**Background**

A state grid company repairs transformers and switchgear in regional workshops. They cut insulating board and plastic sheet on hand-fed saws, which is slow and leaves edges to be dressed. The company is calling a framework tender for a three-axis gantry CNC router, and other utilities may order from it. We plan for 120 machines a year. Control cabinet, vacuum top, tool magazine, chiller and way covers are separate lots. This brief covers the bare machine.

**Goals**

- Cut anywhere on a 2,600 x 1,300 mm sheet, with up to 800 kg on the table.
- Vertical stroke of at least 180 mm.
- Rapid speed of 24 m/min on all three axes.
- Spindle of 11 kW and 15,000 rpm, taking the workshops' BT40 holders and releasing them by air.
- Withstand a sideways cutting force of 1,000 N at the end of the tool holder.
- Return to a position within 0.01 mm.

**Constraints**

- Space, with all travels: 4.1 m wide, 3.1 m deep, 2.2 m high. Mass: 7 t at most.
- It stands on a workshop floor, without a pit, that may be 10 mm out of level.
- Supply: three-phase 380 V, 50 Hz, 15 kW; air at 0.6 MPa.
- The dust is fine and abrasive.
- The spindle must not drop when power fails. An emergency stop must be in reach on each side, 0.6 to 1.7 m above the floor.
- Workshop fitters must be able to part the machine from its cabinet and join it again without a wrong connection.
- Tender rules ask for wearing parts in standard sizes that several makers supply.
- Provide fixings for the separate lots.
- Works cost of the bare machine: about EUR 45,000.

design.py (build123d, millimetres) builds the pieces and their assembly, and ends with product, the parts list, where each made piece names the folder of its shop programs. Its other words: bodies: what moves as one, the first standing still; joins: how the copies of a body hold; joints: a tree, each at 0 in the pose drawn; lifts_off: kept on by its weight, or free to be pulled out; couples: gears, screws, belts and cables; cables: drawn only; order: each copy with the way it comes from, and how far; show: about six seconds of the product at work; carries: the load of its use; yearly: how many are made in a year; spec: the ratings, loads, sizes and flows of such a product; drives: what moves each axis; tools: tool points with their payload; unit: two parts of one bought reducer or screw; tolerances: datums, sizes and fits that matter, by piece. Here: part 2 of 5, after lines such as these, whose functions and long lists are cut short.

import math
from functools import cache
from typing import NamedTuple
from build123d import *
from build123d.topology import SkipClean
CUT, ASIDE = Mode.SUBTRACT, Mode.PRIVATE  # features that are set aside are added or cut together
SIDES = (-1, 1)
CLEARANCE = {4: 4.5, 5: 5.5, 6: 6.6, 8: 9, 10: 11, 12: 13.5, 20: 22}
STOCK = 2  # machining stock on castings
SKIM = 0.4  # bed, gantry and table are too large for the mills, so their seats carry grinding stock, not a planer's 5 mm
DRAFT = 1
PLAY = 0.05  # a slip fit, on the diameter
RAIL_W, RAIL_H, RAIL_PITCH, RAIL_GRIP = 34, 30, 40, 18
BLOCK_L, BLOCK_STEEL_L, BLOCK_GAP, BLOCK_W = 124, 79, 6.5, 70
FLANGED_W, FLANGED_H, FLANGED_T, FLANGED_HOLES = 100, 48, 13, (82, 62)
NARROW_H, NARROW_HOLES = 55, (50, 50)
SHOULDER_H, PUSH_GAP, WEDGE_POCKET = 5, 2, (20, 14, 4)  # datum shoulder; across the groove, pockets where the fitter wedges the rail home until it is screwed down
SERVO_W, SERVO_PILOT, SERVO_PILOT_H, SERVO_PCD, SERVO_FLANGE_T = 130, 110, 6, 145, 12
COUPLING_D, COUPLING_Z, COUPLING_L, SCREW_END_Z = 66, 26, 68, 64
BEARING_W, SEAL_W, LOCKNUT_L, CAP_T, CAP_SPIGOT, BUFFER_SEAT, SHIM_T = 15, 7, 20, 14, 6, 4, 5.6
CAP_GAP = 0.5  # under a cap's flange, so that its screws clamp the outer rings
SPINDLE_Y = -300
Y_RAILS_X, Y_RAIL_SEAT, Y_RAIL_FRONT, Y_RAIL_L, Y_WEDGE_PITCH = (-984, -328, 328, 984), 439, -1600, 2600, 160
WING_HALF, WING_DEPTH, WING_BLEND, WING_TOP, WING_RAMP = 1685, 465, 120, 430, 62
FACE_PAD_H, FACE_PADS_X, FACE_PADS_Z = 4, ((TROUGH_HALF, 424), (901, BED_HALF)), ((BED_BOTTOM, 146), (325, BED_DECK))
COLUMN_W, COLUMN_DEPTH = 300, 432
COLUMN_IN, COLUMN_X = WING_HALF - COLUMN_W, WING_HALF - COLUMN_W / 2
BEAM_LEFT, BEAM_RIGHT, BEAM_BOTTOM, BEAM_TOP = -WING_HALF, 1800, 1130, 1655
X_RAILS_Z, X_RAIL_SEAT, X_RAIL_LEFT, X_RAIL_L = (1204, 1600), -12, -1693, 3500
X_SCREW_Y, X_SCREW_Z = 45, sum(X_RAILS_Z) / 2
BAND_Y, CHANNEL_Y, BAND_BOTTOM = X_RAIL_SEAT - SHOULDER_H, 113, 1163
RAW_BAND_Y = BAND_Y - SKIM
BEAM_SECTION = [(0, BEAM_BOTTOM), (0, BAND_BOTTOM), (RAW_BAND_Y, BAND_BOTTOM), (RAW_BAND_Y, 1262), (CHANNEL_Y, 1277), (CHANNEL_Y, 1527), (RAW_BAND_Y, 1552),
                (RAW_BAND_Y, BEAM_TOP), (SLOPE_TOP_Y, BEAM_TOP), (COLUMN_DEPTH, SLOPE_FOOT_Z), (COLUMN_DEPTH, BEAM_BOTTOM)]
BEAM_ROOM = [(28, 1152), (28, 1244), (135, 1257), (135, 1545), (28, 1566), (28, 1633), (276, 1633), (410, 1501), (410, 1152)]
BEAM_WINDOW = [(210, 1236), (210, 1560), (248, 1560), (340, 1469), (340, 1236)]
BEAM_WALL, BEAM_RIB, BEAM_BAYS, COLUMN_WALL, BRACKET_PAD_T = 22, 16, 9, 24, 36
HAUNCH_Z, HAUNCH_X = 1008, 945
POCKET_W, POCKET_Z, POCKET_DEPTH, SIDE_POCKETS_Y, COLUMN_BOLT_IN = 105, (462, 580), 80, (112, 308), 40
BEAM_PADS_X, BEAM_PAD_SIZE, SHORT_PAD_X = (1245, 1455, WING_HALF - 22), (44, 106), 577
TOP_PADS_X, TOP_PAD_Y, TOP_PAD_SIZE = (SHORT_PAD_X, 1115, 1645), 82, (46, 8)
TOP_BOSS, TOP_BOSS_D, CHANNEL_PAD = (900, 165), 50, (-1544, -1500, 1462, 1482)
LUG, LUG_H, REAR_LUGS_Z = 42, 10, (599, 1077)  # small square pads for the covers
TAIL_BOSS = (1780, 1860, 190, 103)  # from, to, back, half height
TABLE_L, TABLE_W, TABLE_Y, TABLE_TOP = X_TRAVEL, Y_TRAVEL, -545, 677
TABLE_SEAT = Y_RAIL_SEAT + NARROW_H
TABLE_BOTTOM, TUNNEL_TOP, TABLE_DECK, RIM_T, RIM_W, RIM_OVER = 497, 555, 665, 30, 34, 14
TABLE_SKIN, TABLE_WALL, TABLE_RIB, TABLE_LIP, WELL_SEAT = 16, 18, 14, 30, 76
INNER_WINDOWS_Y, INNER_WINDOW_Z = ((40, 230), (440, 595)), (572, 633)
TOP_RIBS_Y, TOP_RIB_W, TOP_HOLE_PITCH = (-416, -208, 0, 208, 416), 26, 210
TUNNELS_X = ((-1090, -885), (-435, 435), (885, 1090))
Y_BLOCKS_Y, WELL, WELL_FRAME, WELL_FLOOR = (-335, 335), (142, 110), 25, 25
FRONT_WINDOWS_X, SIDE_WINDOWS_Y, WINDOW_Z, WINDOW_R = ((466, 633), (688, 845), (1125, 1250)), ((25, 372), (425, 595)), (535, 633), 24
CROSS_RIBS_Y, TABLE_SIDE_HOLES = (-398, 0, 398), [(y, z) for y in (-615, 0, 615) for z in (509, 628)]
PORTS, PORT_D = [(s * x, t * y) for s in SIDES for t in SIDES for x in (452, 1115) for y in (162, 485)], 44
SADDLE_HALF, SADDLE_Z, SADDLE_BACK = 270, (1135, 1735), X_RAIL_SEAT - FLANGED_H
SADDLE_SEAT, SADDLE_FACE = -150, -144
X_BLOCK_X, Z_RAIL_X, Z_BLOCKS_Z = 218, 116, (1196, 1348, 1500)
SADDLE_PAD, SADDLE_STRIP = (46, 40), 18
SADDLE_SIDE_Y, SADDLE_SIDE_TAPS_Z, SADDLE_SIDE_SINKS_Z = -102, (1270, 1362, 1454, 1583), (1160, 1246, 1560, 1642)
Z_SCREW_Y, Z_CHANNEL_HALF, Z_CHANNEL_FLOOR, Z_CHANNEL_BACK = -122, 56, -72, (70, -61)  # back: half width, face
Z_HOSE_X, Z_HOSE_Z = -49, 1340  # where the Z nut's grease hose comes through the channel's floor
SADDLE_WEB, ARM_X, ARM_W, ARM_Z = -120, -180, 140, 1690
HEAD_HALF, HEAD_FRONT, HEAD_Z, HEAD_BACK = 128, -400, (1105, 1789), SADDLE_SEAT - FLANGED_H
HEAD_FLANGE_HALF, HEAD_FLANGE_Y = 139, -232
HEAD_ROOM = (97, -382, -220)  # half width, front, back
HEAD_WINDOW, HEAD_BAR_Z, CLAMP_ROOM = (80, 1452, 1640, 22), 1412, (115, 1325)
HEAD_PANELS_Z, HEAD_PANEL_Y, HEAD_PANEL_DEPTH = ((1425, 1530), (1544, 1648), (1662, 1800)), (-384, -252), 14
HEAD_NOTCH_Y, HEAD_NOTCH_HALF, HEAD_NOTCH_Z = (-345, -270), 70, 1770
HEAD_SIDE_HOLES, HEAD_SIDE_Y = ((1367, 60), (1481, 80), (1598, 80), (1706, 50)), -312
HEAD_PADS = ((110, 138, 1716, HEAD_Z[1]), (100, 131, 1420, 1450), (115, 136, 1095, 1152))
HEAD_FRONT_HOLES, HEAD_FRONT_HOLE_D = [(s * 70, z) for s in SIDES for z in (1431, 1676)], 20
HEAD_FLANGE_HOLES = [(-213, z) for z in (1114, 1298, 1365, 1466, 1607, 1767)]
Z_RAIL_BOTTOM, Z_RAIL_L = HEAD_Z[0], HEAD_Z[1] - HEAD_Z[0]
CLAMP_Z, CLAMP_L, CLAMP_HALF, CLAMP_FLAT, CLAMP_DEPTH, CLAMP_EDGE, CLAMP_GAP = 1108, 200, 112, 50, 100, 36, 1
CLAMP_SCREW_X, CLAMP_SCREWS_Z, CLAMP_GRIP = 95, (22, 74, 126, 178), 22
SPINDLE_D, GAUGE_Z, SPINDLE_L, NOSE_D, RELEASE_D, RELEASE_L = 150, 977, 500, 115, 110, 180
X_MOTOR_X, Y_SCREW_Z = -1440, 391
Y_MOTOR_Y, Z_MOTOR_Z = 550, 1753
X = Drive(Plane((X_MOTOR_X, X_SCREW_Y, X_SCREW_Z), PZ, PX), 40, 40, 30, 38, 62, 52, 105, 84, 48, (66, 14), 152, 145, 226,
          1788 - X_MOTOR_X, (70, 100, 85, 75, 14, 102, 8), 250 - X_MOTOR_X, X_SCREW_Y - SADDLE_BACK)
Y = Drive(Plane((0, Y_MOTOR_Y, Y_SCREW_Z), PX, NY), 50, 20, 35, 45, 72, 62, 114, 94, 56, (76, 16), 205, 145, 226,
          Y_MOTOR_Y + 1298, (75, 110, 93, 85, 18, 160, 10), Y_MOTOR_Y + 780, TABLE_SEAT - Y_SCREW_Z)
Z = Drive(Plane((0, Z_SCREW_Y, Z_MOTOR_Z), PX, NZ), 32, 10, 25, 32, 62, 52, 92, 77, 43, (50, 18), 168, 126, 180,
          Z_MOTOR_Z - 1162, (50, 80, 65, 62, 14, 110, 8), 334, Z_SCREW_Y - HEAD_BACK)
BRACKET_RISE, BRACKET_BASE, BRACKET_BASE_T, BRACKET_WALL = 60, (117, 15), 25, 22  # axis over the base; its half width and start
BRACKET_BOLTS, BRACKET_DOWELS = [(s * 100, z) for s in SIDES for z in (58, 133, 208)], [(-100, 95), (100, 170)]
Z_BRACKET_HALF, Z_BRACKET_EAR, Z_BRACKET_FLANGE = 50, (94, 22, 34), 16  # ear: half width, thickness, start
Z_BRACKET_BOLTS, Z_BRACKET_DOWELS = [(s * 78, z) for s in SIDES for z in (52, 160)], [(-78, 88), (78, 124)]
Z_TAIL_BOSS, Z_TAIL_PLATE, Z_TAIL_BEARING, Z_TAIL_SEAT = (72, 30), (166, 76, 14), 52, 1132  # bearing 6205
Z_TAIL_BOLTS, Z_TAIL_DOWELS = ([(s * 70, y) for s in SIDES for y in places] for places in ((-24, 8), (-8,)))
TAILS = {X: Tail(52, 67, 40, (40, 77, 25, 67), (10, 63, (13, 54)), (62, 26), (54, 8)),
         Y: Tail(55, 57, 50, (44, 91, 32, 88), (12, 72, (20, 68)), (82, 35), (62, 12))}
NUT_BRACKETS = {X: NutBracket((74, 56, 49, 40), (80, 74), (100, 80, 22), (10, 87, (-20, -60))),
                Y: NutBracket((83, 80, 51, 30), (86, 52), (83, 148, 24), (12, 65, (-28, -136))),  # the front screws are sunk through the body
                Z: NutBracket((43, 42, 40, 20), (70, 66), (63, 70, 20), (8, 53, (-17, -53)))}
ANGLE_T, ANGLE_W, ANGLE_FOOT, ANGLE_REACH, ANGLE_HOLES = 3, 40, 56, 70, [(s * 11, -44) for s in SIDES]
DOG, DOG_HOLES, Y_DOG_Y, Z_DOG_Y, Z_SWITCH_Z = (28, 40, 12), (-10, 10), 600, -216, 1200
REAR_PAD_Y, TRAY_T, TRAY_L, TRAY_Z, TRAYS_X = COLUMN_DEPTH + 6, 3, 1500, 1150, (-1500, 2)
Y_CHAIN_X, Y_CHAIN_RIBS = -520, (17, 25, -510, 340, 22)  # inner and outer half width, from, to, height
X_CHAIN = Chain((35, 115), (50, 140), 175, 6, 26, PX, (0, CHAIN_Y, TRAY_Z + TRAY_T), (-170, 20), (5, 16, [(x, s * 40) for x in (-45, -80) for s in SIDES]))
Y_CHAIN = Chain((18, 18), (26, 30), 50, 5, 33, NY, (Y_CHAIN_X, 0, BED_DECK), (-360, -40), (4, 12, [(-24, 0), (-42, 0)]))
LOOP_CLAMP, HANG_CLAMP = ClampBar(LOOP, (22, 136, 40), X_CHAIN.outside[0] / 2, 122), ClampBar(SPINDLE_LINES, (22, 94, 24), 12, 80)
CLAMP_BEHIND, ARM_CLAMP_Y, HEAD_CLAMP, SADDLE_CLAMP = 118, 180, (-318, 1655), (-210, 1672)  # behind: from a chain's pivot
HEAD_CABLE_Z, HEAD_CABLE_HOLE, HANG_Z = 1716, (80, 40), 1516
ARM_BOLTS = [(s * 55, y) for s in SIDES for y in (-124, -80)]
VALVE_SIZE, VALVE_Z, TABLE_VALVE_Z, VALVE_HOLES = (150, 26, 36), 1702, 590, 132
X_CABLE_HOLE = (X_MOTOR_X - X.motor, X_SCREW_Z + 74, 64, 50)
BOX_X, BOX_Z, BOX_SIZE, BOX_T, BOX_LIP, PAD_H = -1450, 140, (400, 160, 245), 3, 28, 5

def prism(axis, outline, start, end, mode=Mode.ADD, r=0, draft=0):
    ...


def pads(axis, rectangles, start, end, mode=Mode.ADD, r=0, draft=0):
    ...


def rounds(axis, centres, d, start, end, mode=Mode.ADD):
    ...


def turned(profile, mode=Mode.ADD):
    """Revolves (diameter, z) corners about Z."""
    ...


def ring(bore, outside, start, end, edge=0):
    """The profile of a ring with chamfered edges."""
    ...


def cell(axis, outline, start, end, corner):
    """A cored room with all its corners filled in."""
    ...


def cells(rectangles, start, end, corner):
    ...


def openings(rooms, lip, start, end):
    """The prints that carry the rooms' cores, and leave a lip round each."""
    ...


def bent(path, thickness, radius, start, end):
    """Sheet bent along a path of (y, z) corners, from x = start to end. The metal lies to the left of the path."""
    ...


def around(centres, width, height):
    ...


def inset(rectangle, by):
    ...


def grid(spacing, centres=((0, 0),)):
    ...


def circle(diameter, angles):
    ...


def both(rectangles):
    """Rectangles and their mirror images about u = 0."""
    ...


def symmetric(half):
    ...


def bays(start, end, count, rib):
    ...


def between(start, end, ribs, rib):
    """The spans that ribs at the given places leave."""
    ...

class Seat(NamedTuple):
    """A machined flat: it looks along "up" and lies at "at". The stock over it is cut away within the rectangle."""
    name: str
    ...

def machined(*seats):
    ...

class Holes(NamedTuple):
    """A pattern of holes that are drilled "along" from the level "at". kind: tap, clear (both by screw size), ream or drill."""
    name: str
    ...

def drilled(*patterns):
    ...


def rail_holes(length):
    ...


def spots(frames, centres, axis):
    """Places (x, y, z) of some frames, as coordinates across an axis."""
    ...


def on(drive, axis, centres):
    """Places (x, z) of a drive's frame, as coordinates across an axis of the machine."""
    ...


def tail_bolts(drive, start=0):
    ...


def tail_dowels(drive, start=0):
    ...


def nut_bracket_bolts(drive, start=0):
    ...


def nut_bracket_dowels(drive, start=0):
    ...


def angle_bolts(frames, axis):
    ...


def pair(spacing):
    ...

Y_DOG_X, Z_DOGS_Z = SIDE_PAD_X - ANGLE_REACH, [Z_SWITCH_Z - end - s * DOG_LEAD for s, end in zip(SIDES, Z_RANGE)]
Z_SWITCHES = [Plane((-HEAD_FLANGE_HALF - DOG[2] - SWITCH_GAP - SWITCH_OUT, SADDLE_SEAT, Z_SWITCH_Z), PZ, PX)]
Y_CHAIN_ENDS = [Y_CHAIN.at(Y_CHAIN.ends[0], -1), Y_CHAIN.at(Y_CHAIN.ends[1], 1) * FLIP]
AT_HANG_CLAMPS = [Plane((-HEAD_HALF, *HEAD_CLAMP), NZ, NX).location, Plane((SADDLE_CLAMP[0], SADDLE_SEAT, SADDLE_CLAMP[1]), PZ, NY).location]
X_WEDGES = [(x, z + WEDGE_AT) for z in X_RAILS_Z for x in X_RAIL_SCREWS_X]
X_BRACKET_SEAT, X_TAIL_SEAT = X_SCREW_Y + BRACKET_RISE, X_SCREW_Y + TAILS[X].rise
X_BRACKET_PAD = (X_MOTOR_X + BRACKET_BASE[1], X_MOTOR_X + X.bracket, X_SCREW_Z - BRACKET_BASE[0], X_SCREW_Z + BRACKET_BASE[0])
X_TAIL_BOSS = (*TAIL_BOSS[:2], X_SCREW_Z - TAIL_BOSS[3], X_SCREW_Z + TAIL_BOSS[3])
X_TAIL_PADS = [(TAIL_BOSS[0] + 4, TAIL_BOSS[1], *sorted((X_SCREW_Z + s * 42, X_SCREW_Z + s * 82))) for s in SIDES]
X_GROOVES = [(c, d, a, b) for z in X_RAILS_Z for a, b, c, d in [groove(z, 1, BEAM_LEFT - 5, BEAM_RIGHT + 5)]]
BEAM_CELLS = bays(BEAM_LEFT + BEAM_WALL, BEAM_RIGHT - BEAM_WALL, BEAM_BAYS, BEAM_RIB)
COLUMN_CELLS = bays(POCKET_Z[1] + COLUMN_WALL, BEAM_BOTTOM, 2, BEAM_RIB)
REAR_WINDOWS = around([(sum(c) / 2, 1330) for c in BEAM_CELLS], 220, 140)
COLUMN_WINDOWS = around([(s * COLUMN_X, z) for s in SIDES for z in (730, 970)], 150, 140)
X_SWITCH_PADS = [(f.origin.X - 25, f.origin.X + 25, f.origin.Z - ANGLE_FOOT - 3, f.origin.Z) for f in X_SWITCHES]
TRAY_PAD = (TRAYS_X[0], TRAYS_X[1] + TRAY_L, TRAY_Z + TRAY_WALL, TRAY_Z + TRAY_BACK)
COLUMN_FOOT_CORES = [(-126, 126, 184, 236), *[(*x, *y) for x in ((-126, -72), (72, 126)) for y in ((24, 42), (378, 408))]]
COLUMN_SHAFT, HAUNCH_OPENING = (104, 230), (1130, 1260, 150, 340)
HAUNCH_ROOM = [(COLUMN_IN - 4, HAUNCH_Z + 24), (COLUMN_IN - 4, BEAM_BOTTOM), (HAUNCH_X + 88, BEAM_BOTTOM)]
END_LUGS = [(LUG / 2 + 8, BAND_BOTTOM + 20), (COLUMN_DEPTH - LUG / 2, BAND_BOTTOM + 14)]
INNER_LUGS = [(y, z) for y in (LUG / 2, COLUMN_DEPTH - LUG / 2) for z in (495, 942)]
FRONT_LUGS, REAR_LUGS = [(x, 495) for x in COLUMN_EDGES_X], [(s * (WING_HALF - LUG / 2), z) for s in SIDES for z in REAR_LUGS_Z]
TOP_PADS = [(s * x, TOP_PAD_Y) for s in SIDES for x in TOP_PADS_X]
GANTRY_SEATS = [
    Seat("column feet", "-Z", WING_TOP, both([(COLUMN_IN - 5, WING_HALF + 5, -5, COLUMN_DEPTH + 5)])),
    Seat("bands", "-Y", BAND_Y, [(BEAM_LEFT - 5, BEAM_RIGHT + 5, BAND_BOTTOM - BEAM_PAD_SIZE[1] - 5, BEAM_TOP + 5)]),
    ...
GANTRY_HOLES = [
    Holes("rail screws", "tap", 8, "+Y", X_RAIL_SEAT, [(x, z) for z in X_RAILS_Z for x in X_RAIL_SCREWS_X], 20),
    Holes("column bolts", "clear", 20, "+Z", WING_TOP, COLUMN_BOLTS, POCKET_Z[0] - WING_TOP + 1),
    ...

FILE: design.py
@cache
def cast_gantry():
    """The gantry as poured. Its mould is built up from cores, so its walls have no draft."""
    inside = (COLUMN_WALL, COLUMN_DEPTH - COLUMN_WALL)
    with BuildPart() as gantry:
        prism("X", BEAM_SECTION, BEAM_LEFT, BEAM_RIGHT)
        for s in SIDES:
            prism("Y", [(s * x, z) for x, z in ((COLUMN_IN, WING_TOP - SKIM), (WING_HALF, WING_TOP - SKIM), (WING_HALF, BEAM_BOTTOM),
                                                (HAUNCH_X, BEAM_BOTTOM), (COLUMN_IN, HAUNCH_Z))], 0, COLUMN_DEPTH)
        pads("Y", X_GROOVES, X_RAIL_SEAT - SKIM, RAW_BAND_Y, CUT)
        pads("Y", around(X_WEDGES, *WEDGE_POCKET[:2]), RAW_BAND_Y, BAND_Y + WEDGE_POCKET[2], CUT)
        width, height = BEAM_PAD_SIZE
        bottoms = [(SHORT_PAD_X, BEAM_BOTTOM), *[(x, BAND_BOTTOM - height) for x in BEAM_PADS_X]]
        add([*pads("Y", both([(x - width / 2, x + width / 2, z, BAND_BOTTOM) for x, z in bottoms]), 0, RAW_BAND_Y, ASIDE),
             *pads("Y", [CHANNEL_PAD], CHANNEL_Y, CHANNEL_Y - PAD_H, ASIDE),
             *pads("Y", around(REAR_LUGS, LUG, LUG), COLUMN_DEPTH, REAR_PAD_Y, ASIDE),
             *rounds("Z", [(s * TOP_BOSS[0], TOP_BOSS[1]) for s in SIDES], TOP_BOSS_D, BEAM_TOP, BEAM_TOP + TOP_PAD_SIZE[1], ASIDE),
             *pads("Y", around(FRONT_LUGS, LUG, LUG), 0, -FACE_PAD_H, ASIDE),
             *pads("X", around(END_LUGS, LUG, LUG), BEAM_RIGHT, BEAM_RIGHT + LUG_H, ASIDE),
             *[lug for s in SIDES for lug in pads("X", around(INNER_LUGS, LUG, LUG), s * COLUMN_IN, s * (COLUMN_IN - LUG_H), ASIDE)],
             *pads("Z", around(TOP_PADS, TOP_PAD_SIZE[0], TOP_PAD_SIZE[0]), BEAM_TOP, BEAM_TOP + TOP_PAD_SIZE[1], ASIDE),
             *pads("Y", [*X_SWITCH_PADS, TRAY_PAD], COLUMN_DEPTH, REAR_PAD_Y, ASIDE)])
        cores = [room for start, end in BEAM_CELLS for room in cell("X", BEAM_ROOM, start, end, 8)]
        cores += prism("X", BEAM_WINDOW, BEAM_LEFT, BEAM_RIGHT, ASIDE, r=20)
        for start, end in COLUMN_CELLS:
            cores += cells(both([(COLUMN_IN + COLUMN_WALL, WING_HALF - COLUMN_WALL, *inside)]), start, end, 10)
        cores += pads("Z", around([(s * COLUMN_X, COLUMN_DEPTH / 2) for s in SIDES], *COLUMN_SHAFT), WING_TOP - SKIM, BEAM_BOTTOM + BEAM_WALL, ASIDE, r=30)
        cores += pads("Z", both([(COLUMN_X + a, COLUMN_X + b, c, d) for a, b, c, d in COLUMN_FOOT_CORES]), WING_TOP + COLUMN_WALL, POCKET_Z[1] + COLUMN_WALL + 12, ASIDE)
        cores += pads("Z", both([HAUNCH_OPENING]), BEAM_BOTTOM, BEAM_BOTTOM + BEAM_WALL, ASIDE, r=30)
        cores += pads("Y", REAR_WINDOWS + COLUMN_WINDOWS, COLUMN_DEPTH, COLUMN_DEPTH - COLUMN_WALL - 2, ASIDE, r=40)
        cores += pads("Y", around([X_CABLE_HOLE[:2]], *X_CABLE_HOLE[2:]), CHANNEL_Y, CHANNEL_Y + BEAM_WALL, ASIDE, r=16)
        for start, end in ((0, POCKET_DEPTH), (COLUMN_DEPTH, COLUMN_DEPTH - POCKET_DEPTH)):
            cores += pads("Y", both([(COLUMN_X - POCKET_W / 2, COLUMN_X + POCKET_W / 2, *POCKET_Z)]), start, end, ASIDE, r=5)
        for s in SIDES:
            cores += prism("Y", [(s * x, z) for x, z in HAUNCH_ROOM], *inside, ASIDE, r=8)
            for start, end in ((COLUMN_IN, COLUMN_IN + POCKET_DEPTH), (WING_HALF, WING_HALF - POCKET_DEPTH)):
                cores += pads("X", [(y - POCKET_W / 2, y + POCKET_W / 2, *POCKET_Z) for y in SIDE_POCKETS_Y], s * start, s * end, ASIDE, r=5)
        add(cores, mode=CUT)
        add([*pads("Y", [X_BRACKET_PAD], X_BRACKET_SEAT - SKIM, X_BRACKET_SEAT + BRACKET_PAD_T, ASIDE),
             *pads("Y", [X_TAIL_BOSS], CHANNEL_Y, TAIL_BOSS[2], ASIDE),
             *pads("Y", X_TAIL_PADS, CHANNEL_Y, X_TAIL_SEAT - SKIM, ASIDE)])
        pads("Y", [inset(X_TAIL_BOSS, BEAM_RIB + 4)], TAIL_BOSS[2], CHANNEL_Y + BEAM_WALL, CUT, r=8)
    return gantry.part


def make_gantry():
    with BuildPart() as gantry:
        add(cast_gantry())
        machined(*GANTRY_SEATS)
        drilled(*GANTRY_HOLES)
    return gantry.part


# ---------------------------------------------------------------- table
Y_BLOCKS = [(x, y) for x in Y_RAILS_X for y in Y_BLOCKS_Y]
TABLE_HALF = (TABLE_L / 2 - RIM_OVER, TABLE_W / 2 - RIM_OVER)
TOP_HOLES_X = [(k - 5) * TOP_HOLE_PITCH for k in range(11)]
Y_NUT_Y = Y_MOTOR_Y - Y.nut_at - TABLE_Y
Y_NUT_PAD = (-NUT_BRACKETS[Y].base[0] - 2, NUT_BRACKETS[Y].base[0] + 2, Y_NUT_Y, Y_NUT_Y + NUT_BRACKETS[Y].base[1])
WELL_OUTSIDE = (WELL[0] + 2 * TABLE_SKIN, WELL[1] + 2 * TABLE_SKIN)
Y_CHAIN_TAPS = spots([Pos(0, -TABLE_Y, 0) * Y_CHAIN_ENDS[1]], Y_CHAIN.screws[2], "Z")
UNDER_PADS = [*around([(Y_DOG_X, Y_DOG_Y)], *DOG[:2]), (*[Y_CHAIN_X + s * Y_CHAIN.outside[1] / 2 for s in SIDES], TABLE_HALF[1] - 46, TABLE_HALF[1])]
TABLE_SEATS = [
    Seat("dog and chain seats", "-Z", TABLE_SEAT, [inset(pad, -5) for pad in UNDER_PADS]),
    Seat("block seats", "-Z", TABLE_SEAT, around(Y_BLOCKS, WELL_OUTSIDE[0] + 6, WELL_OUTSIDE[1] + 6)),
    Seat("nut bracket seat", "-Z", TABLE_SEAT, [inset(Y_NUT_PAD, -5)]),
    Seat("top", "+Z", TABLE_TOP, around([(0, 0)], TABLE_L + 10, TABLE_W + 10)),
    Seat("screw seats", "+Z", TABLE_SEAT + WELL_FLOOR, around(Y_BLOCKS, WELL_SEAT + 8, WELL_SEAT + 8))]
TABLE_HOLES = [
    Holes("block screws", "clear", 8, "+Z", TABLE_SEAT, grid(NARROW_HOLES, Y_BLOCKS), WELL_FLOOR + 1),
    Holes("nut bracket screws", "tap", 12, "+Z", TABLE_SEAT, [(x, Y_NUT_Y - z) for x, z in nut_bracket_bolts(Y)], 26),
    Holes("nut bracket dowels", "ream", 8, "+Z", TABLE_SEAT, [(x, Y_NUT_Y - z) for x, z in nut_bracket_dowels(Y)], 16),
    Holes("vacuum top", "tap", 8, "-Z", TABLE_TOP, [(x, y) for x in TOP_HOLES_X for y in (*TOP_RIBS_Y, *(s * (TABLE_W - RIM_W) / 2 for s in SIDES))]
          + [(s * (TABLE_L - RIM_W) / 2, y) for s in SIDES for y in TOP_RIBS_Y], 16),
    *[Holes("side covers", "tap", 6, way, s * TABLE_HALF[0], TABLE_SIDE_HOLES, 10) for s, way in zip(SIDES, ("+X", "-X"))],
    Holes("switch dog", "tap", 6, "+Z", TABLE_SEAT, [(Y_DOG_X, Y_DOG_Y + y) for y in DOG_HOLES], 24),
    Holes("chain end", "tap", Y_CHAIN.screws[0], "+Z", TABLE_SEAT, Y_CHAIN_TAPS, 10),
    Holes("grease valve", "tap", 6, "-Y", TABLE_HALF[1], [(s * VALVE_HOLES / 2, TABLE_VALVE_Z) for s in SIDES], TABLE_WALL + 2)]


def table_rooms():
    """The cored cells: closed boxes beside the tunnels, and open ones over them."""
    along = between(TABLE_WALL - TABLE_HALF[1], TABLE_HALF[1] - TABLE_WALL, CROSS_RIBS_Y, TABLE_RIB)
    boxes = [*bays(TUNNELS_X[1][1] + TABLE_RIB, TUNNELS_X[2][0] - TABLE_RIB, 2, TABLE_RIB), (TUNNELS_X[2][1] + TABLE_RIB, TABLE_HALF[0] - TABLE_WALL)]
    tunnels = [*between(*TUNNELS_X[1], (-215, 0, 215), TABLE_RIB)[2:], TUNNELS_X[2]]
    return both([(*x, *y) for x in boxes for y in along]), both([(*x, *y) for x in tunnels for y in along])


@cache
def cast_table():
    """The table as poured. Its mould is built up from cores, so its walls have no draft."""
    boxes, tunnels = table_rooms()
    ceiling, top = TABLE_DECK - TABLE_SKIN, TABLE_TOP + SKIM
    with BuildPart() as table:
        pads("Z", around([(0, 0)], 2 * TABLE_HALF[0], 2 * TABLE_HALF[1]), TABLE_BOTTOM, TABLE_TOP - RIM_T)
        pads("Z", around([(0, 0)], TABLE_L, TABLE_W), TABLE_TOP - RIM_T, top)
        fields = between(RIM_W - TABLE_W / 2, TABLE_W / 2 - RIM_W, TOP_RIBS_Y, TOP_RIB_W)
        pads("Z", [(RIM_W - TABLE_L / 2, TABLE_L / 2 - RIM_W, *y) for y in fields], TABLE_DECK, top, CUT, r=8)
        pads("Y", [(*x, TABLE_BOTTOM - 20, TUNNEL_TOP) for x in TUNNELS_X], -TABLE_W / 2, TABLE_W / 2, CUT, r=10)
        pads("Z", around(Y_BLOCKS, WELL[0] + 2 * WELL_FRAME, WELL[1] + 2 * WELL_FRAME), TABLE_DECK, top)
        cores = cells(boxes, TABLE_BOTTOM + TABLE_SKIN, ceiling, 7) + cells(tunnels, TUNNEL_TOP - 20, ceiling, 7)
        cores += openings(boxes, TABLE_LIP, TABLE_BOTTOM, TABLE_BOTTOM + TABLE_SKIN)
        cores += pads("Y", both([(*x, *WINDOW_Z) for x in FRONT_WINDOWS_X]), -TABLE_W / 2, TABLE_W / 2, ASIDE, r=WINDOW_R)
        cores += rounds("Z", PORTS, PORT_D, TABLE_DECK, ceiling - 10, ASIDE)
        for s in SIDES:
            cores += pads("X", both([(*y, *WINDOW_Z) for y in SIDE_WINDOWS_Y]), s * TABLE_L / 2, s * (TABLE_HALF[0] - TABLE_WALL - 14), ASIDE, r=WINDOW_R)
            cores += pads("X", both([(*y, *INNER_WINDOW_Z) for y in INNER_WINDOWS_Y]), s * (TUNNELS_X[1][1] - 20), s * (TUNNELS_X[2][1] + 30), ASIDE, r=20)
        add(cores, mode=CUT)
        add([*pads("Z", around(Y_BLOCKS, *WELL_OUTSIDE), TABLE_SEAT - SKIM, ceiling, ASIDE, r=10),
             *pads("Z", UNDER_PADS, TABLE_SEAT - SKIM, TABLE_BOTTOM, ASIDE),
             *pads("Z", [Y_NUT_PAD], TABLE_SEAT - SKIM, TABLE_SEAT + 42, ASIDE, r=8),
             *pads("Z", [(x - TABLE_RIB / 2, x + TABLE_RIB / 2, Y_NUT_PAD[2] + 8, Y_NUT_PAD[3] - 8) for x in (-76, 0, 76)], TABLE_SEAT + 42, ceiling, ASIDE)])
        pads("Z", around(Y_BLOCKS, *WELL), TABLE_SEAT + WELL_FLOOR - 2, top, CUT, r=10)
        pads("Z", around(Y_BLOCKS, WELL_SEAT, WELL_SEAT), TABLE_SEAT + WELL_FLOOR - 2, TABLE_SEAT + WELL_FLOOR + SKIM)
    return table.part


def make_table():
    with BuildPart() as table:
        add(cast_table())
        machined(*TABLE_SEATS)
        drilled(*TABLE_HOLES)
    return table.part


# ---------------------------------------------------------------- saddle
X_BLOCKS = [(s * X_BLOCK_X, z) for z in X_RAILS_Z for s in SIDES]
Z_BLOCKS = [(s * Z_RAIL_X, z) for s in SIDES for z in Z_BLOCKS_Z]
SADDLE_REAR = SADDLE_BACK - 4
X_NUT_X = X_MOTOR_X + X.nut_at
X_BLOCK_PADS = around(X_BLOCKS, BLOCK_STEEL_L + 3, FLANGED_W + 4)
X_NUT_PAD = (X_NUT_X - NUT_BRACKETS[X].base[1], X_NUT_X + 2, X_SCREW_Z - NUT_BRACKETS[X].base[0] - 2, X_SCREW_Z + NUT_BRACKETS[X].base[0] + 2)
VALVE_PAD = around([(0, VALVE_Z)], VALVE_SIZE[0], VALVE_SIZE[2])[0]
Z_BLOCK_PADS = both([(Z_RAIL_X - FLANGED_W / 2 - 2, Z_RAIL_X + FLANGED_W / 2 + 2, SADDLE_Z[0], Z_BLOCKS_Z[-1] + BLOCK_L / 2)])
Z_BRACKET_PADS = both([(Z_CHANNEL_HALF + 4, Z_BRACKET_EAR[0] + 2, Z_MOTOR_Z - Z.bracket, Z_MOTOR_Z - Z_BRACKET_EAR[2])])
CORNER_PADS = both([(SADDLE_HALF - SADDLE_PAD[0], SADDLE_HALF, z, z + SADDLE_PAD[1]) for z in (SADDLE_Z[0], ARM_Z)])
Z_SWITCH_PADS = [(f.origin.X - ANGLE_FOOT, f.origin.X - 10, f.origin.Z - ANGLE_W / 2, f.origin.Z + ANGLE_W / 2) for f in Z_SWITCHES]
Z_TAIL_PADS = both([(Z_CHANNEL_HALF + 2, Z_TAIL_PLATE[0] / 2 + 2, SADDLE_FACE, SADDLE_REAR)])
HANG_CLAMP_PAD = around([SADDLE_CLAMP], *HANG_CLAMP.size[1::-1])
SADDLE_POCKETS = [(-246, -98, 1270, 1452), (-246, -98, 1466, 1534), (98, 142, 1270, 1534), (176, 246, 1264, 1296), (176, 246, 1334, 1470), (176, 246, 1508, 1540),
                  (104, 246, 1674, 1718), *both([(98, 142, 1152, 1256), (200, 236, 1152, 1250), (98, 168, 1556, 1660), (200, 236, 1554, 1660)])]
SADDLE_CROSS_POCKETS = both([(120, 220, 1180, 1212)])
ARM_NOTCH = (ARM_X - ARM_W / 2 - 3, ARM_X + ARM_W / 2 + 3, ARM_Z, SADDLE_Z[1])
SADDLE_SEATS = [
    Seat("X block and nut bracket seats", "+Y", SADDLE_BACK, [*both([(X_NUT_PAD[0] - 6, SADDLE_HALF, SADDLE_Z[0], SADDLE_Z[1])]), (*VALVE_PAD[:2], VALVE_PAD[2] - 4, SADDLE_Z[1])]),
    Seat("Z block, motor bracket and switch seats", "-Y", SADDLE_SEAT, both([(Z_CHANNEL_HALF, SADDLE_HALF + 4, *SADDLE_Z)])),
    Seat("tail plate seats", "-Z", Z_TAIL_SEAT, [(-Z_TAIL_PLATE[0] / 2 - 6, Z_TAIL_PLATE[0] / 2 + 6, SADDLE_SEAT, Z_TAIL_PADS[0][3] + 2)])]
SADDLE_HOLES = [
    Holes("X block screws", "clear", 10, "+Y", SADDLE_FACE, grid(FLANGED_HOLES[::-1], X_BLOCKS), SADDLE_BACK - SADDLE_FACE + 1, 46, 7),
    Holes("Z block screws", "clear", 10, "-Y", SADDLE_REAR, grid(FLANGED_HOLES, Z_BLOCKS), SADDLE_REAR - SADDLE_SEAT + 3, SADDLE_REAR - SADDLE_WEB + 2, 4),
    Holes("nut bracket screws", "tap", 10, "-Y", SADDLE_BACK, on(X, "Y", nut_bracket_bolts(X, X.nut_at)), 24),
    Holes("nut bracket dowels", "ream", 8, "-Y", SADDLE_BACK, on(X, "Y", nut_bracket_dowels(X, X.nut_at)), 16),
    Holes("grease valve", "tap", 6, "-Y", SADDLE_BACK, [(s * VALVE_HOLES / 2, VALVE_Z) for s in SIDES], 16),
    Holes("motor bracket screws", "tap", 10, "+Y", SADDLE_SEAT, on(Z, "Y", Z_BRACKET_BOLTS), 24),
    Holes("motor bracket dowels", "ream", 8, "+Y", SADDLE_SEAT, on(Z, "Y", Z_BRACKET_DOWELS), 16),
    Holes("limit switches", "tap", 6, "+Y", SADDLE_SEAT, angle_bolts(Z_SWITCHES, "Y"), 16),
    Holes("hanging lines' clamp", "tap", 5, "+Y", SADDLE_SEAT, spots(AT_HANG_CLAMPS[1:], pair(HANG_CLAMP.holes), "Y"), 14),
    Holes("Z nut's grease hose", "drill", 8, "-Y", Z_CHANNEL_BACK[1], [(Z_HOSE_X, Z_HOSE_Z)], 20),
    Holes("tail plate screws", "tap", 8, "+Z", Z_TAIL_SEAT, [(x, Z_SCREW_Y - y) for x, y in Z_TAIL_BOLTS], 14),
    Holes("tail plate dowels", "ream", 8, "+Z", Z_TAIL_SEAT, [(x, Z_SCREW_Y - y) for x, y in Z_TAIL_DOWELS], 16),
    Holes("cable arm", "tap", 8, "-Z", ARM_Z, [(ARM_X + x, y) for x, y in ARM_BOLTS], 17),
    *[Holes("bellows frame", kind, size, way, s * (SADDLE_HALF - 3), [(SADDLE_SIDE_Y, z) for z in places], depth) for s, way in zip(SIDES, ("+X", "-X"))
      for kind, size, places, depth in (("drill", 14, SADDLE_SIDE_SINKS_Z, 3), ("tap", 12, SADDLE_SIDE_TAPS_Z, 10))]]

@cache
def cast_saddle():
    """Front and back are drafted. Cores form its channel and its edges, which stay square."""
    flare = round((Z_CHANNEL_FLOOR - SADDLE_SEAT + 20) * math.tan(math.radians(DRAFT)), 1)
    with BuildPart() as saddle:
        pads("Y", [(-SADDLE_HALF, SADDLE_HALF, *SADDLE_Z)], SADDLE_FACE, SADDLE_REAR)
        add([*pads("Y", [*X_BLOCK_PADS, X_NUT_PAD, VALVE_PAD], SADDLE_REAR, SADDLE_BACK + STOCK, ASIDE, draft=DRAFT),
             *pads("Y", [(-Z_CHANNEL_BACK[0], Z_CHANNEL_BACK[0], *SADDLE_Z)], SADDLE_REAR, Z_CHANNEL_BACK[1], ASIDE, draft=DRAFT),
             *pads("Y", [*Z_BLOCK_PADS, *Z_BRACKET_PADS, *CORNER_PADS, *Z_SWITCH_PADS, *HANG_CLAMP_PAD], SADDLE_FACE, SADDLE_SEAT - STOCK, ASIDE, draft=DRAFT),
             *pads("Z", Z_TAIL_PADS, SADDLE_Z[0], Z_TAIL_SEAT - STOCK, ASIDE)])
        add([*prism("Z", symmetric([(Z_CHANNEL_HALF + flare, SADDLE_SEAT - 20), (Z_CHANNEL_HALF, Z_CHANNEL_FLOOR)]), *SADDLE_Z, ASIDE, r=10),
             *[pocket for group in (SADDLE_POCKETS, SADDLE_CROSS_POCKETS) for pocket in pads("Y", group, SADDLE_BACK + STOCK, SADDLE_WEB, ASIDE, r=10, draft=DRAFT)],
             *pads("Y", [ARM_NOTCH], SADDLE_SEAT - STOCK, SADDLE_REAR, ASIDE),
             *[recess for s in SIDES for recess in
               pads("X", [(SADDLE_FACE + SADDLE_STRIP - 6, SADDLE_REAR - SADDLE_STRIP + 4, SADDLE_Z[0] + 14, SADDLE_Z[1] - 14)], s * SADDLE_HALF, s * (SADDLE_HALF - 3), ASIDE, r=6)]],
            mode=CUT)
    return saddle.part


def make_saddle():
    with BuildPart() as saddle:
        add(cast_saddle())
        machined(*SADDLE_SEATS)
        drilled(*SADDLE_HOLES)
    return saddle.part


# ---------------------------------------------------------------- head and spindle clamp
Z_NUT_Z = Z_MOTOR_Z - Z.nut_at
Z_NUT_PAD = (-NUT_BRACKETS[Z].base[0], NUT_BRACKETS[Z].base[0], Z_NUT_Z, Z_NUT_Z + NUT_BRACKETS[Z].base[1])
Z_RAIL_SCREWS = [(s * Z_RAIL_X, Z_RAIL_BOTTOM + z) for s in SIDES for z in rail_holes(Z_RAIL_L)]
Z_SHOULDER_X, SPLIT_Y = Z_RAIL_X - RAIL_W / 2, SPINDLE_Y + CLAMP_GAP
HEAD_SEATS = [
    Seat("rail seats and shoulders", "+Y", HEAD_BACK, both([(Z_SHOULDER_X, HEAD_FLANGE_HALF + 6, *HEAD_Z)]), SHOULDER_H + 1),
    Seat("nut bracket seat", "+Y", HEAD_BACK, [(Z_NUT_PAD[0] - 3, Z_NUT_PAD[1] + 3, *Z_NUT_PAD[2:])]),
    Seat("clamp faces", "-Y", SPLIT_Y, both([(SPINDLE_D / 2 - 6, CLAMP_ROOM[0] - 2, HEAD_Z[0], CLAMP_Z + CLAMP_L + 2)]))]
HEAD_HOLES = [
    Holes("rail screws", "tap", 8, "-Y", HEAD_BACK, Z_RAIL_SCREWS, 20),
    Holes("nut bracket screws", "tap", 8, "-Y", HEAD_BACK, on(Z, "Y", nut_bracket_bolts(Z, Z.nut_at)), 19),
    Holes("nut bracket dowels", "ream", 8, "-Y", HEAD_BACK, on(Z, "Y", nut_bracket_dowels(Z, Z.nut_at)), 16),
    Holes("cover holes", "drill", HEAD_FRONT_HOLE_D, "+Y", HEAD_FRONT, HEAD_FRONT_HOLES, HEAD_ROOM[1] - HEAD_FRONT + 1),
    Holes("cover pads", "tap", 6, "+Y", HEAD_FRONT - 5, [(s * 123, z) for s in SIDES for z in (1112, 1768)], 10),
    Holes("clamp screws", "tap", 10, "+Y", SPLIT_Y, [(s * CLAMP_SCREW_X, CLAMP_Z + z) for s in SIDES for z in CLAMP_SCREWS_Z], 24),
    Holes("holding holes", "clear", 8, "-Y", HEAD_BACK, [(s * 25, z) for s in SIDES for z in (1365, 1600)], HEAD_BACK - HEAD_ROOM[2] + 1),
    *[Holes("side covers", "tap", 5, way, s * HEAD_FLANGE_HALF, HEAD_FLANGE_HOLES, 8) for s, way in zip(SIDES, ("+X", "-X"))],
    Holes("hanging lines' clamp", "tap", 5, "+X", -HEAD_HALF, spots(AT_HANG_CLAMPS[:1], pair(HANG_CLAMP.holes), "X"), 14),
    Holes("switch dogs", "tap", 6, "+X", -HEAD_FLANGE_HALF, [(Z_DOG_Y, dog + z) for dog in Z_DOGS_Z for z in DOG_HOLES], 13)]


@cache
def cast_head():
    """Slide and rear half of the spindle sleeve are one casting. Its mould is built up from cores, so its walls have no draft."""
    half, front, back = HEAD_ROOM
    with BuildPart() as head:
        prism("Z", symmetric([(HEAD_HALF, HEAD_FRONT), (HEAD_HALF, HEAD_FLANGE_Y), (HEAD_FLANGE_HALF, HEAD_FLANGE_Y), (HEAD_FLANGE_HALF, HEAD_BACK + STOCK),
                              (Z_SHOULDER_X + STOCK, HEAD_BACK + STOCK), (Z_SHOULDER_X + STOCK, HEAD_BACK + SHOULDER_H), (Z_SHOULDER_X - 12, HEAD_BACK + SHOULDER_H),
                              (Z_SHOULDER_X - 18, HEAD_BACK - 2)]), *HEAD_Z)
        add([*pads("Y", both(HEAD_PADS), HEAD_FRONT - 5, HEAD_FRONT + 20, ASIDE), *pads("Y", [Z_NUT_PAD], HEAD_BACK - 2, HEAD_BACK + STOCK, ASIDE),
             *pads("Y", both([(HEAD_HALF, HEAD_HALF + 7, z, z + 22) for z in (1305, 1520)]), HEAD_FRONT + 4, HEAD_FRONT + 24, ASIDE),
             *pads("Y", both([(HEAD_HALF, HEAD_FLANGE_HALF, HEAD_Z[0], HEAD_Z[0] + 24)]), HEAD_FLANGE_Y - 34, HEAD_FLANGE_Y, ASIDE)])
        cores = prism("Z", symmetric([(half, front), (half, back - 30), (40, back)]), CLAMP_ROOM[1], HEAD_Z[1], ASIDE, r=8)
        cores += pads("Y", [(-HEAD_WINDOW[0], HEAD_WINDOW[0], *HEAD_WINDOW[1:3])], HEAD_FRONT, front, ASIDE, r=HEAD_WINDOW[3])
        cores += pads("Y", [(-half, half, CLAMP_ROOM[1], HEAD_BAR_Z)], HEAD_FRONT, front + 10, ASIDE)
        cores += pads("Y", [(-CLAMP_ROOM[0], CLAMP_ROOM[0], HEAD_Z[0] - 30, CLAMP_ROOM[1])], HEAD_FRONT - 10, SPLIT_Y - STOCK, ASIDE, r=10)
        cores += pads("Y", [(-CLAMP_ROOM[0], CLAMP_ROOM[0], CLAMP_Z + CLAMP_L + 2, CLAMP_ROOM[1] + 5)], SPLIT_Y - 10, SPLIT_Y + 4, ASIDE, r=4)
        cores += rounds("Z", [(0, SPINDLE_Y)], SPINDLE_D - 2 * STOCK, HEAD_Z[0], CLAMP_ROOM[1], ASIDE)
        for z, d in HEAD_SIDE_HOLES:
            cores += rounds("X", [(HEAD_SIDE_Y, z)], d, -HEAD_HALF, HEAD_HALF, ASIDE)
        cores += pads("X", around([(HEAD_CLAMP[0] + 2, HEAD_CABLE_Z)], *HEAD_CABLE_HOLE), 0, -HEAD_HALF, ASIDE, r=12)
        cores += pads("X", [(*HEAD_NOTCH_Y, HEAD_NOTCH_Z, HEAD_Z[1] + 30)], -HEAD_HALF, HEAD_HALF, ASIDE, r=6)
        cores += pads("Y", [(-HEAD_NOTCH_HALF, HEAD_NOTCH_HALF, HEAD_NOTCH_Z, HEAD_Z[1] + 30)], back - 30, HEAD_BACK + SHOULDER_H, ASIDE, r=6)
        for s in SIDES:
            cores += pads("X", [(*HEAD_PANEL_Y, *z) for z in HEAD_PANELS_Z], s * HEAD_FLANGE_HALF, s * (HEAD_HALF - HEAD_PANEL_DEPTH), ASIDE, r=8)
        add(cores, mode=CUT)
        pads("X", around([HEAD_CLAMP], *HANG_CLAMP.size[1::-1]), HEAD_PANEL_DEPTH - HEAD_HALF, -HEAD_HALF)
    return head.part


def make_head():
    with BuildPart() as head:
        add(cast_head())
        machined(*HEAD_SEATS)
        rounds("Z", [(0, SPINDLE_Y)], SPINDLE_D, HEAD_Z[0], CLAMP_ROOM[1], CUT)  # seat of a 150 mm spindle, H7
        drilled(*HEAD_HOLES)
    return head.part


CLAMP_SEAT = Seat("split faces", "+Y", -CLAMP_GAP, both([(SPINDLE_D / 2 - 8, CLAMP_HALF + 4, 0, CLAMP_L)]))
CLAMP_HOLES = Holes("clamp screws", "clear", 10, "+Y", -64, [(s * CLAMP_SCREW_X, z) for s in SIDES for z in CLAMP_SCREWS_Z], 66, 64 - CLAMP_GAP - CLAMP_GRIP)


@cache
def cast_clamp():
    with BuildPart() as clamp:
        prism("Z", symmetric([(CLAMP_HALF, STOCK - CLAMP_GAP), (CLAMP_HALF - 1, -CLAMP_EDGE), (CLAMP_FLAT, -CLAMP_DEPTH)]), 0, CLAMP_L)
        pads("Y", [(-CLAMP_HALF - 9, CLAMP_HALF + 9, 0, CLAMP_L)], STOCK - CLAMP_GAP, -CLAMP_DEPTH, Mode.INTERSECT, draft=DRAFT)
        rounds("Z", [(0, 0)], SPINDLE_D - 2 * STOCK, 0, CLAMP_L, CUT)
    return clamp.part


def make_spindle_clamp():
    with BuildPart() as clamp:
        add(cast_clamp())
        machined(CLAMP_SEAT)
        rounds("Z", [(0, 0)], SPINDLE_D, 0, CLAMP_L, CUT)  # seat of a 150 mm spindle, H7
        drilled(CLAMP_HOLES)
    return clamp.part


# ---------------------------------------------------------------- brackets of the feed drives, each in its drive's frame
class Bore(NamedTuple):
    """Steps (diameter, depth) that are bored along the screw from the face at "at"."""
    name: str
    along: str
    at: float
    steps: list
    lead_ins: int = 1  # so many steps have a chamfered mouth


def bored(*bores):
    for bore in bores:
        way, profile, top = float(bore.along[0] + "1"), [(0, bore.at)], bore.at
        for k, (d, depth) in enumerate(bore.steps):
            mouth = [(d + 2 * LEAD_IN, top), (d, top + way * LEAD_IN)] if k < bore.lead_ins else [(d, top)]
            profile, top = [*profile, *mouth, (d, bore.at + way * depth)], bore.at + way * depth
        turned([*profile, (0, top)], CUT)


LEAD_IN = 0.8
SERVO_SCREWS = circle(SERVO_PCD, (45, 135, 225, 315))
SEAT_DEPTH = CAP_SPIGOT + 2 * BEARING_W
SEAL_DEPTH = SEAT_DEPTH + SEAL_W + 3


def cap_screws(drive):
    return circle(drive.cap_pcd, range(0, 360, 60))


def nut_screws(drive):
    """DIN 69051: six up to a 32 mm screw, eight from 40."""
    return circle(drive.nut[2], [side + a for side in (0, 180) for a in range(-45, 46, 45 if drive.screw < 40 else 30)])


def bearing_seat(drive, along, at, length):
    return Bore("bearing and seal seats", along, at, [(drive.bearing, SEAT_DEPTH), (drive.seal, SEAL_DEPTH), (drive.land + 4, length)], 2)


def seat_core(drive, face, way, end):
    """The cored hole that a bearing seat is bored from."""
    step = face + way * (SEAT_DEPTH - STOCK - 1)
    return [(0, face - way * 8), (drive.bearing - 6, face - way * 8), (drive.bearing - 6, step), (drive.land - 2, step), (drive.land - 2, end), (0, end)]


def motor_bracket_features(drive):
    """Seats, bores and holes."""
    ends = [Seat("motor face", "-Z", 0, [(-70, 70, -70, 70)], 6), Seat("cap face", "+Z", drive.bracket, [(-BRACKET_BASE[0] - 4, BRACKET_BASE[0] + 4, -70, 70)], 6)]
    bores = [Bore("motor pilot", "+Z", 0, [(SERVO_PILOT, SERVO_PILOT_H + 1)]), bearing_seat(drive, "-Z", drive.bracket, drive.bracket - drive.pocket + 4)]
    holes = [Holes("motor screws", "tap", 8, "+Z", 0, SERVO_SCREWS, 21 if drive is Z else 15), Holes("cap screws", "tap", 6, "-Z", drive.bracket, cap_screws(drive), 15)]
    if drive is Z:
        seat = Z_SCREW_Y - SADDLE_SEAT
        base = Seat("ear seats", "-Y", seat, both([(Z_BRACKET_HALF + 2, Z_BRACKET_EAR[0] + 4, Z_BRACKET_EAR[2] - 1, drive.bracket + 5)]))
        holes += [Holes("fixing screws", "clear", 10, "-Y", seat + Z_BRACKET_EAR[1], Z_BRACKET_BOLTS, Z_BRACKET_EAR[1] + 3, 7),
                  Holes("dowels", "ream", 8, "+Y", seat, Z_BRACKET_DOWELS, Z_BRACKET_EAR[1] + 1)]
    else:
        base = Seat("base", "-Y", -BRACKET_RISE, [(-BRACKET_BASE[0] - 4, BRACKET_BASE[0] + 4, -6, drive.bracket + 6)])
        holes += [Holes("fixing screws", "clear", 12, "-Y", BRACKET_BASE_T - BRACKET_RISE, BRACKET_BOLTS, BRACKET_BASE_T + 3, 12),
                  Holes("dowels", "ream", 8, "+Y", -BRACKET_RISE, BRACKET_DOWELS, BRACKET_BASE_T + 1)]
    return [base, *ends], bores, holes


@cache
def cast_motor_bracket(drive):
    """For X and Y: a base, a box with the coupling pocket, and the bearing boss."""
    parting, boss, box_end, end = -BRACKET_RISE - STOCK, drive.cap / 2 + 3, drive.pocket + 18, drive.bracket + STOCK + 1
    with BuildPart() as bracket:
        pads("Y", [(-BRACKET_BASE[0], BRACKET_BASE[0], BRACKET_BASE[1], end)], parting, BRACKET_BASE_T - BRACKET_RISE, r=5, draft=DRAFT)
        pads("Y", [(-SERVO_W / 2 - 1, SERVO_W / 2 + 1, -STOCK - 3, box_end)], parting, SERVO_W / 2, r=5, draft=DRAFT)
        rounds("Z", [(0, 0)], 2 * boss, drive.pocket, end - 1)
        prism("Z", symmetric([(boss, 0), (boss + 2, parting)]), drive.pocket, end - 1)
        pads("Y", [(-50, 50, BRACKET_WALL, drive.pocket)], SERVO_W / 2, -38, CUT, r=10, draft=DRAFT)
        rounds("Z", [(0, 0)], COUPLING_D + 8, -8, BRACKET_WALL + 4, CUT)
        turned(seat_core(drive, drive.bracket, -1, drive.pocket - 4), CUT)
    return bracket.part


@cache
def cast_z_motor_bracket():
    """It hangs in the saddle's channel by two ears."""
    seat, end = Z_SCREW_Y - SADDLE_SEAT, Z.bracket + STOCK + 2
    parting = seat + Z_BRACKET_EAR[1]
    with BuildPart() as bracket:
        pads("Y", [(-Z_BRACKET_HALF, Z_BRACKET_HALF, 0, end)], parting, -44, r=5, draft=DRAFT)
        pads("Y", [(-Z_BRACKET_EAR[0], Z_BRACKET_EAR[0], Z_BRACKET_EAR[2], end)], parting, seat - STOCK, r=5, draft=DRAFT)
        for side in SIDES:
            pads("Y", [(-SERVO_W / 2 - 1, SERVO_W / 2 + 1, -STOCK - 2, Z_BRACKET_FLANGE + 1)], parting, side * SERVO_W / 2, r=3, draft=DRAFT)
        pads("Y", [(-39, 39, BRACKET_WALL, Z.pocket)], parting, -36, CUT, r=8, draft=DRAFT)
        rounds("Z", [(0, 0)], COUPLING_D + 4, -8, BRACKET_WALL + 4, CUT)
        turned(seat_core(Z, Z.bracket, -1, Z.pocket - 4), CUT)
    return bracket.part


def finished(casting, seats, bores, holes):
    with BuildPart() as piece:
        add(casting)
        machined(*seats)
        bored(*bores)
        drilled(*holes)
    return piece.part


def make_x_motor_bracket():
    return finished(cast_motor_bracket(X), *motor_bracket_features(X))


def make_y_motor_bracket():
    return finished(cast_motor_bracket(Y), *motor_bracket_features(Y))


def make_z_motor_bracket():
    return finished(cast_z_motor_bracket(), *motor_bracket_features(Z))


def tail_features(drive):
    tail = TAILS[drive]
    inner, outer, thickness, length = tail.foot
    size = tail.bolts[0]
    return ([Seat("cap face", "-Z", 0, [(-outer - 4, outer + 4, -tail.radius - 4, tail.radius + 4)]),
             Seat("feet", "-Y", -tail.rise, both([(inner - 1, outer + 4, -STOCK - 1, length + 1)]), 5)],
            [bearing_seat(drive, "+Z", 0, tail.length + 1)],
            [Holes("cap screws", "tap", 6, "+Z", 0, cap_screws(drive), 15),
             Holes("fixing screws", "clear", size, "-Y", thickness - tail.rise, tail_bolts(drive), thickness + 5, size, 2),
             Holes("dowels", "ream", 8, "+Y", -tail.rise, tail_dowels(drive), thickness + 3)])


@cache
def cast_tail(drive):
    tail = TAILS[drive]
    inner, outer, thickness, length = tail.foot
    foot = (-tail.rise - STOCK - 2, thickness - tail.rise + 1)
    with BuildPart() as block:
        turned([(0, -STOCK), (2 * tail.radius + 2, -STOCK), (2 * tail.radius - 1, tail.length), (0, tail.length)])
        pads("Z", [(-inner - 6, inner + 6, -tail.rise + 4, 0)], -STOCK, tail.length - 2, draft=DRAFT)
        pads("Z", both([(inner, outer, *foot)]), -STOCK, length, r=3, draft=DRAFT)
        turned(seat_core(drive, 0, 1, tail.length + 1), CUT)
    return block.part


def make_x_tail_block():
    return finished(cast_tail(X), *tail_features(X))


def make_y_tail_block():
    return finished(cast_tail(Y), *tail_features(Y))


Z_TAIL_L, Z_TAIL_SUNK = Z_TAIL_BOSS[1] + Z_TAIL_PLATE[2], 2
Z_TAIL_FLOAT = 1  # over the 6205, which slides in its H7 seat: only the upper bearings locate the screw
Z_TAIL_FEATURES = (
    [Seat("underside", "+Z", Z_TAIL_L, around([(0, 0)], Z_TAIL_PLATE[0] + 6, Z_TAIL_PLATE[1] + 6)),
     Seat("top of the boss", "-Z", 0, around([(0, 0)], Z_TAIL_BOSS[0] + 6, Z_TAIL_BOSS[0] + 6)),
     Seat("fixing seats", "-Z", Z_TAIL_BOSS[1], both([(50, Z_TAIL_PLATE[0] / 2 + 3, -Z_TAIL_PLATE[1] / 2, Z_TAIL_PLATE[1] / 2)]))],
    [Bore("bearing seat", "-Z", Z_TAIL_L, [(Z_TAIL_BEARING, BEARING_W + Z_TAIL_SUNK + Z_TAIL_FLOAT), (Z.screw + 4, Z_TAIL_L)]), Bore("buffer seat", "+Z", 0, [(Z.buffer[0], BUFFER_SEAT)])],
    [Holes("fixing screws", "clear", 8, "-Z", Z_TAIL_L, Z_TAIL_BOLTS, Z_TAIL_PLATE[2] + 3), Holes("dowels", "ream", 8, "-Z", Z_TAIL_L, Z_TAIL_DOWELS, Z_TAIL_PLATE[2] + 3)])


@cache
def cast_z_tail():
    """It carries the Z screw's lower bearing under the saddle."""
    with BuildPart() as plate:
        pads("Z", around([(0, 0)], *Z_TAIL_PLATE[:2]), Z_TAIL_L + STOCK, Z_TAIL_BOSS[1] - STOCK, r=6, draft=2 * DRAFT)
        turned([(0, -STOCK), (Z_TAIL_BOSS[0] - 2, -STOCK), (Z_TAIL_BOSS[0], Z_TAIL_BOSS[1]), (0, Z_TAIL_BOSS[1])])
        rounds("Z", [(0, 0)], Z.screw - 2, -STOCK, Z_TAIL_L + STOCK, CUT)
    return plate.part


def make_z_tail_plate():
    return finished(cast_z_tail(), *Z_TAIL_FEATURES)


def nut_bracket_features(drive):
    bracket, base = NUT_BRACKETS[drive], drive.reach - SHIM_T
    half, length, thickness = bracket.base
    over_screws = base - thickness + bracket.body[2] + 2 if drive is Y else 4
    return ([Seat("nut face", "+Z", 0, [(-half - 4, half + 4, -bracket.body[2] - 4, base + 8)]),
             Seat("base", "+Y", base, [(-half - 4, half + 4, -length - 1, STOCK + 1)], 6)],
            [Bore("nut seat", "-Z", 0, [(drive.nut[0], bracket.length[0] + 1)])],
            [Holes("nut screws", "tap", drive.nut[6], "-Z", 0, nut_screws(drive), 20),
             Holes("fixing screws", "clear", bracket.bolts[0], "+Y", base - thickness, nut_bracket_bolts(drive), thickness + 6, 3, over_screws),
             Holes("dowels", "ream", 8, "-Y", base, nut_bracket_dowels(drive), 14)])


@cache
def cast_nut_bracket(drive):
    bracket, base = NUT_BRACKETS[drive], drive.reach - SHIM_T
    wide, narrow, depth, corner = bracket.body
    half, length, thickness = bracket.base
    with BuildPart() as casting:
        with BuildSketch(Plane.XY.offset(STOCK)) as face:
            Polygon(*symmetric([(narrow + 1, -depth - 1), (wide - 1, base - 4)]), align=None)
            fillet(face.vertices().group_by(Axis.Y)[0], corner)
        extrude(amount=-bracket.length[0] - STOCK, taper=DRAFT)
        prism("X", [(base - thickness, -bracket.length[0]), (-depth - 5, -bracket.length[1]), (-depth - 5, -length - 5), (base - thickness, -length - 5)], -half, half, CUT)
        pads("Z", [(-half - 1, half + 1, base - thickness - 3, base + STOCK + 3)], STOCK, -length, r=3, draft=DRAFT)
        rounds("Z", [(0, 0)], drive.nut[0] - 6, STOCK, -length, CUT)
    return casting.part


def make_x_nut_bracket():
    return finished(cast_nut_bracket(X), *nut_bracket_features(X))


def make_y_nut_bracket():
    return finished(cast_nut_bracket(Y), *nut_bracket_features(Y))


def make_z_nut_bracket():
    return finished(cast_nut_bracket(Z), *nut_bracket_features(Z))


SHIM_CORNER, SHIM_DOWEL_HOLE = 3, 9


def shim(drive):
    """Ground to fit, so that the nut runs on the screw's axis."""
    half, length, _ = NUT_BRACKETS[drive].base
    with BuildPart() as plate:
        pads("Z", [(-half, half, 0, length)], 0, SHIM_T, r=SHIM_CORNER)
        rounds("Z", [(x, -z) for x, z in nut_bracket_bolts(drive)], CLEARANCE[NUT_BRACKETS[drive].bolts[0]], 0, SHIM_T, CUT)
        rounds("Z", [(x, -z) for x, z in nut_bracket_dowels(drive)], SHIM_DOWEL_HOLE, 0, SHIM_T, CUT)
    return plate.part


def make_x_shim():
    return shim(X)


def make_y_shim():
    return shim(Y)


def make_z_shim():
    return shim(Z)


# ---------------------------------------------------------------- turned pieces of the feed drives
SEAL_IN_CAP, COLLAR_EDGE = 4, 0.5


def cap_profile(drive):
    """Outside from the spigot's end, then inside back to it."""
    spigot, end, buffer, seat = drive.bearing - PLAY, -CAP_SPIGOT - CAP_GAP, drive.buffer[0], CAP_T - BUFFER_SEAT
    return ([(spigot - 1.6, end), (spigot, end + 0.8), (spigot, 0), (drive.cap, 0), (drive.cap, CAP_T - 1), (drive.cap - 2, CAP_T)],
            [(buffer + 1, CAP_T), (buffer, CAP_T - 0.5), (buffer, seat), (drive.land + 2, seat), (drive.land + 2, SEAL_IN_CAP), (drive.seal, SEAL_IN_CAP),
             (drive.seal, end + 0.8), (drive.seal + 1, end)])


def cap_holes(drive):
    return Holes("cap screws", "clear", 6, "-Z", CAP_T, cap_screws(drive), CAP_T + 0.5, 7)


def bearing_cap(drive):
    outside, inside = cap_profile(drive)
    with BuildPart() as cap:
        turned(outside + inside)
        drilled(cap_holes(drive))
    return cap.part


def make_x_bearing_cap():
    return bearing_cap(X)


def make_y_bearing_cap():
    return bearing_cap(Y)


def make_z_bearing_cap():
    return bearing_cap(Z)


def locknut_end(drive):
    return drive.pocket - 4


def spacer_size(drive):
    """Bore, outside and length of the sleeve between the locknut and the motor-end bearings."""
    return drive.journal + PLAY, drive.land, drive.bracket - SEAT_DEPTH - locknut_end(drive)


def washer_size(drive):
    return drive.journal + PLAY, *TAILS[drive].washer


def sleeve_size(drive):
    """Bore, shank, its length, head and overall length of the stretching sleeve."""
    shank = TAILS[drive].length + 1 - SEAT_DEPTH
    return drive.journal + PLAY, drive.land, shank, TAILS[drive].sleeve[0], shank + TAILS[drive].sleeve[1]


def collar(bore, outside, length):
    with BuildPart() as piece:
        turned(ring(bore, outside, 0, length, COLLAR_EDGE))
    return piece.part


def sleeve(drive):
    bore, shank, shoulder, head, length = sleeve_size(drive)
    with BuildPart() as piece:
        turned([(bore, 0.5), (bore + 1, 0), (shank - 1, 0), (shank, 0.5), (shank, shoulder), (head, shoulder), (head, length - 1), (head - 2, length),
                (bore + 1, length), (bore, length - 0.5)])
    return piece.part


def make_x_spacer():
    return collar(*spacer_size(X))


def make_y_spacer():
    return collar(*spacer_size(Y))


def make_z_spacer():
    return collar(*spacer_size(Z))


def make_x_stretch_washer():
    return collar(*washer_size(X))


def make_y_stretch_washer():
    return collar(*washer_size(Y))


def make_x_stretch_sleeve():
    return sleeve(X)


def make_y_stretch_sleeve():
    return sleeve(Y)


# ---------------------------------------------------------------- sheet metal and small pieces
class Sheet(NamedTuple):
    """A piece that is bent along a path. Cut-outs are (axis, level, centres, size): a diameter, or width and height."""
    path: list
    thickness: float
    radius: float
    span: tuple
    cutouts: list
    holes: list = []  # drilled afterwards
    wing: tuple = ()  # the end of the last leg is wider by so much, over such a length


class Plate(NamedTuple):
    """A flat piece, about its middle. Cut-outs are (centres, size)."""
    size: tuple
    cutouts: list = []
    holes: list = []  # drilled afterwards


WINDOW_CORNER, PLATE_CORNER = 3, 2 * BOX_T


def cut_out(axis, centres, size, start, end):
    pads(axis, around(centres, *size), start, end, CUT, r=WINDOW_CORNER) if isinstance(size, tuple) else rounds(axis, centres, size, start, end, CUT)


def folded(sheet):
    with BuildPart() as piece:
        bent(sheet.path, sheet.thickness, sheet.radius, *sheet.span)
        if sheet.wing:
            (wider, length), (end, level) = sheet.wing, sheet.path[-1]
            pads("Z", [(sheet.span[1], sheet.span[1] + wider, end - length, end)], level, level + sheet.thickness)
        for axis, at, centres, size in sheet.cutouts:
            cut_out(axis, centres, size, at - sheet.thickness - 1, at + sheet.thickness + 1)
        if sheet.holes:
            drilled(*sheet.holes)
    return piece.part


def flat(plate):
    with BuildPart() as piece:
        pads("Z", around([(0, 0)], *plate.size), 0, BOX_T, r=PLATE_CORNER)
        for centres, size in plate.cutouts:
            cut_out("Z", centres, size, 0, BOX_T)
        if plate.holes:
            drilled(*plate.holes)
    return piece.part


def chain_taps(origin, clamps, end):
    """Where clamps and an end of the X chain are screwed to the piece that stands at "origin"."""
    return spots([origin.inverse() * clamp for clamp in clamps], pair(LOOP_CLAMP.holes), "Z") + spots([origin.inverse() * end], X_CHAIN.screws[2], "Z")


BOX_W, BOX_D, BOX_H = BOX_SIZE
AT_ARM, AT_TRAYS = Pos(ARM_X, 0, 0), [Pos(x, REAR_PAD_Y, TRAY_Z) for x in TRAYS_X]
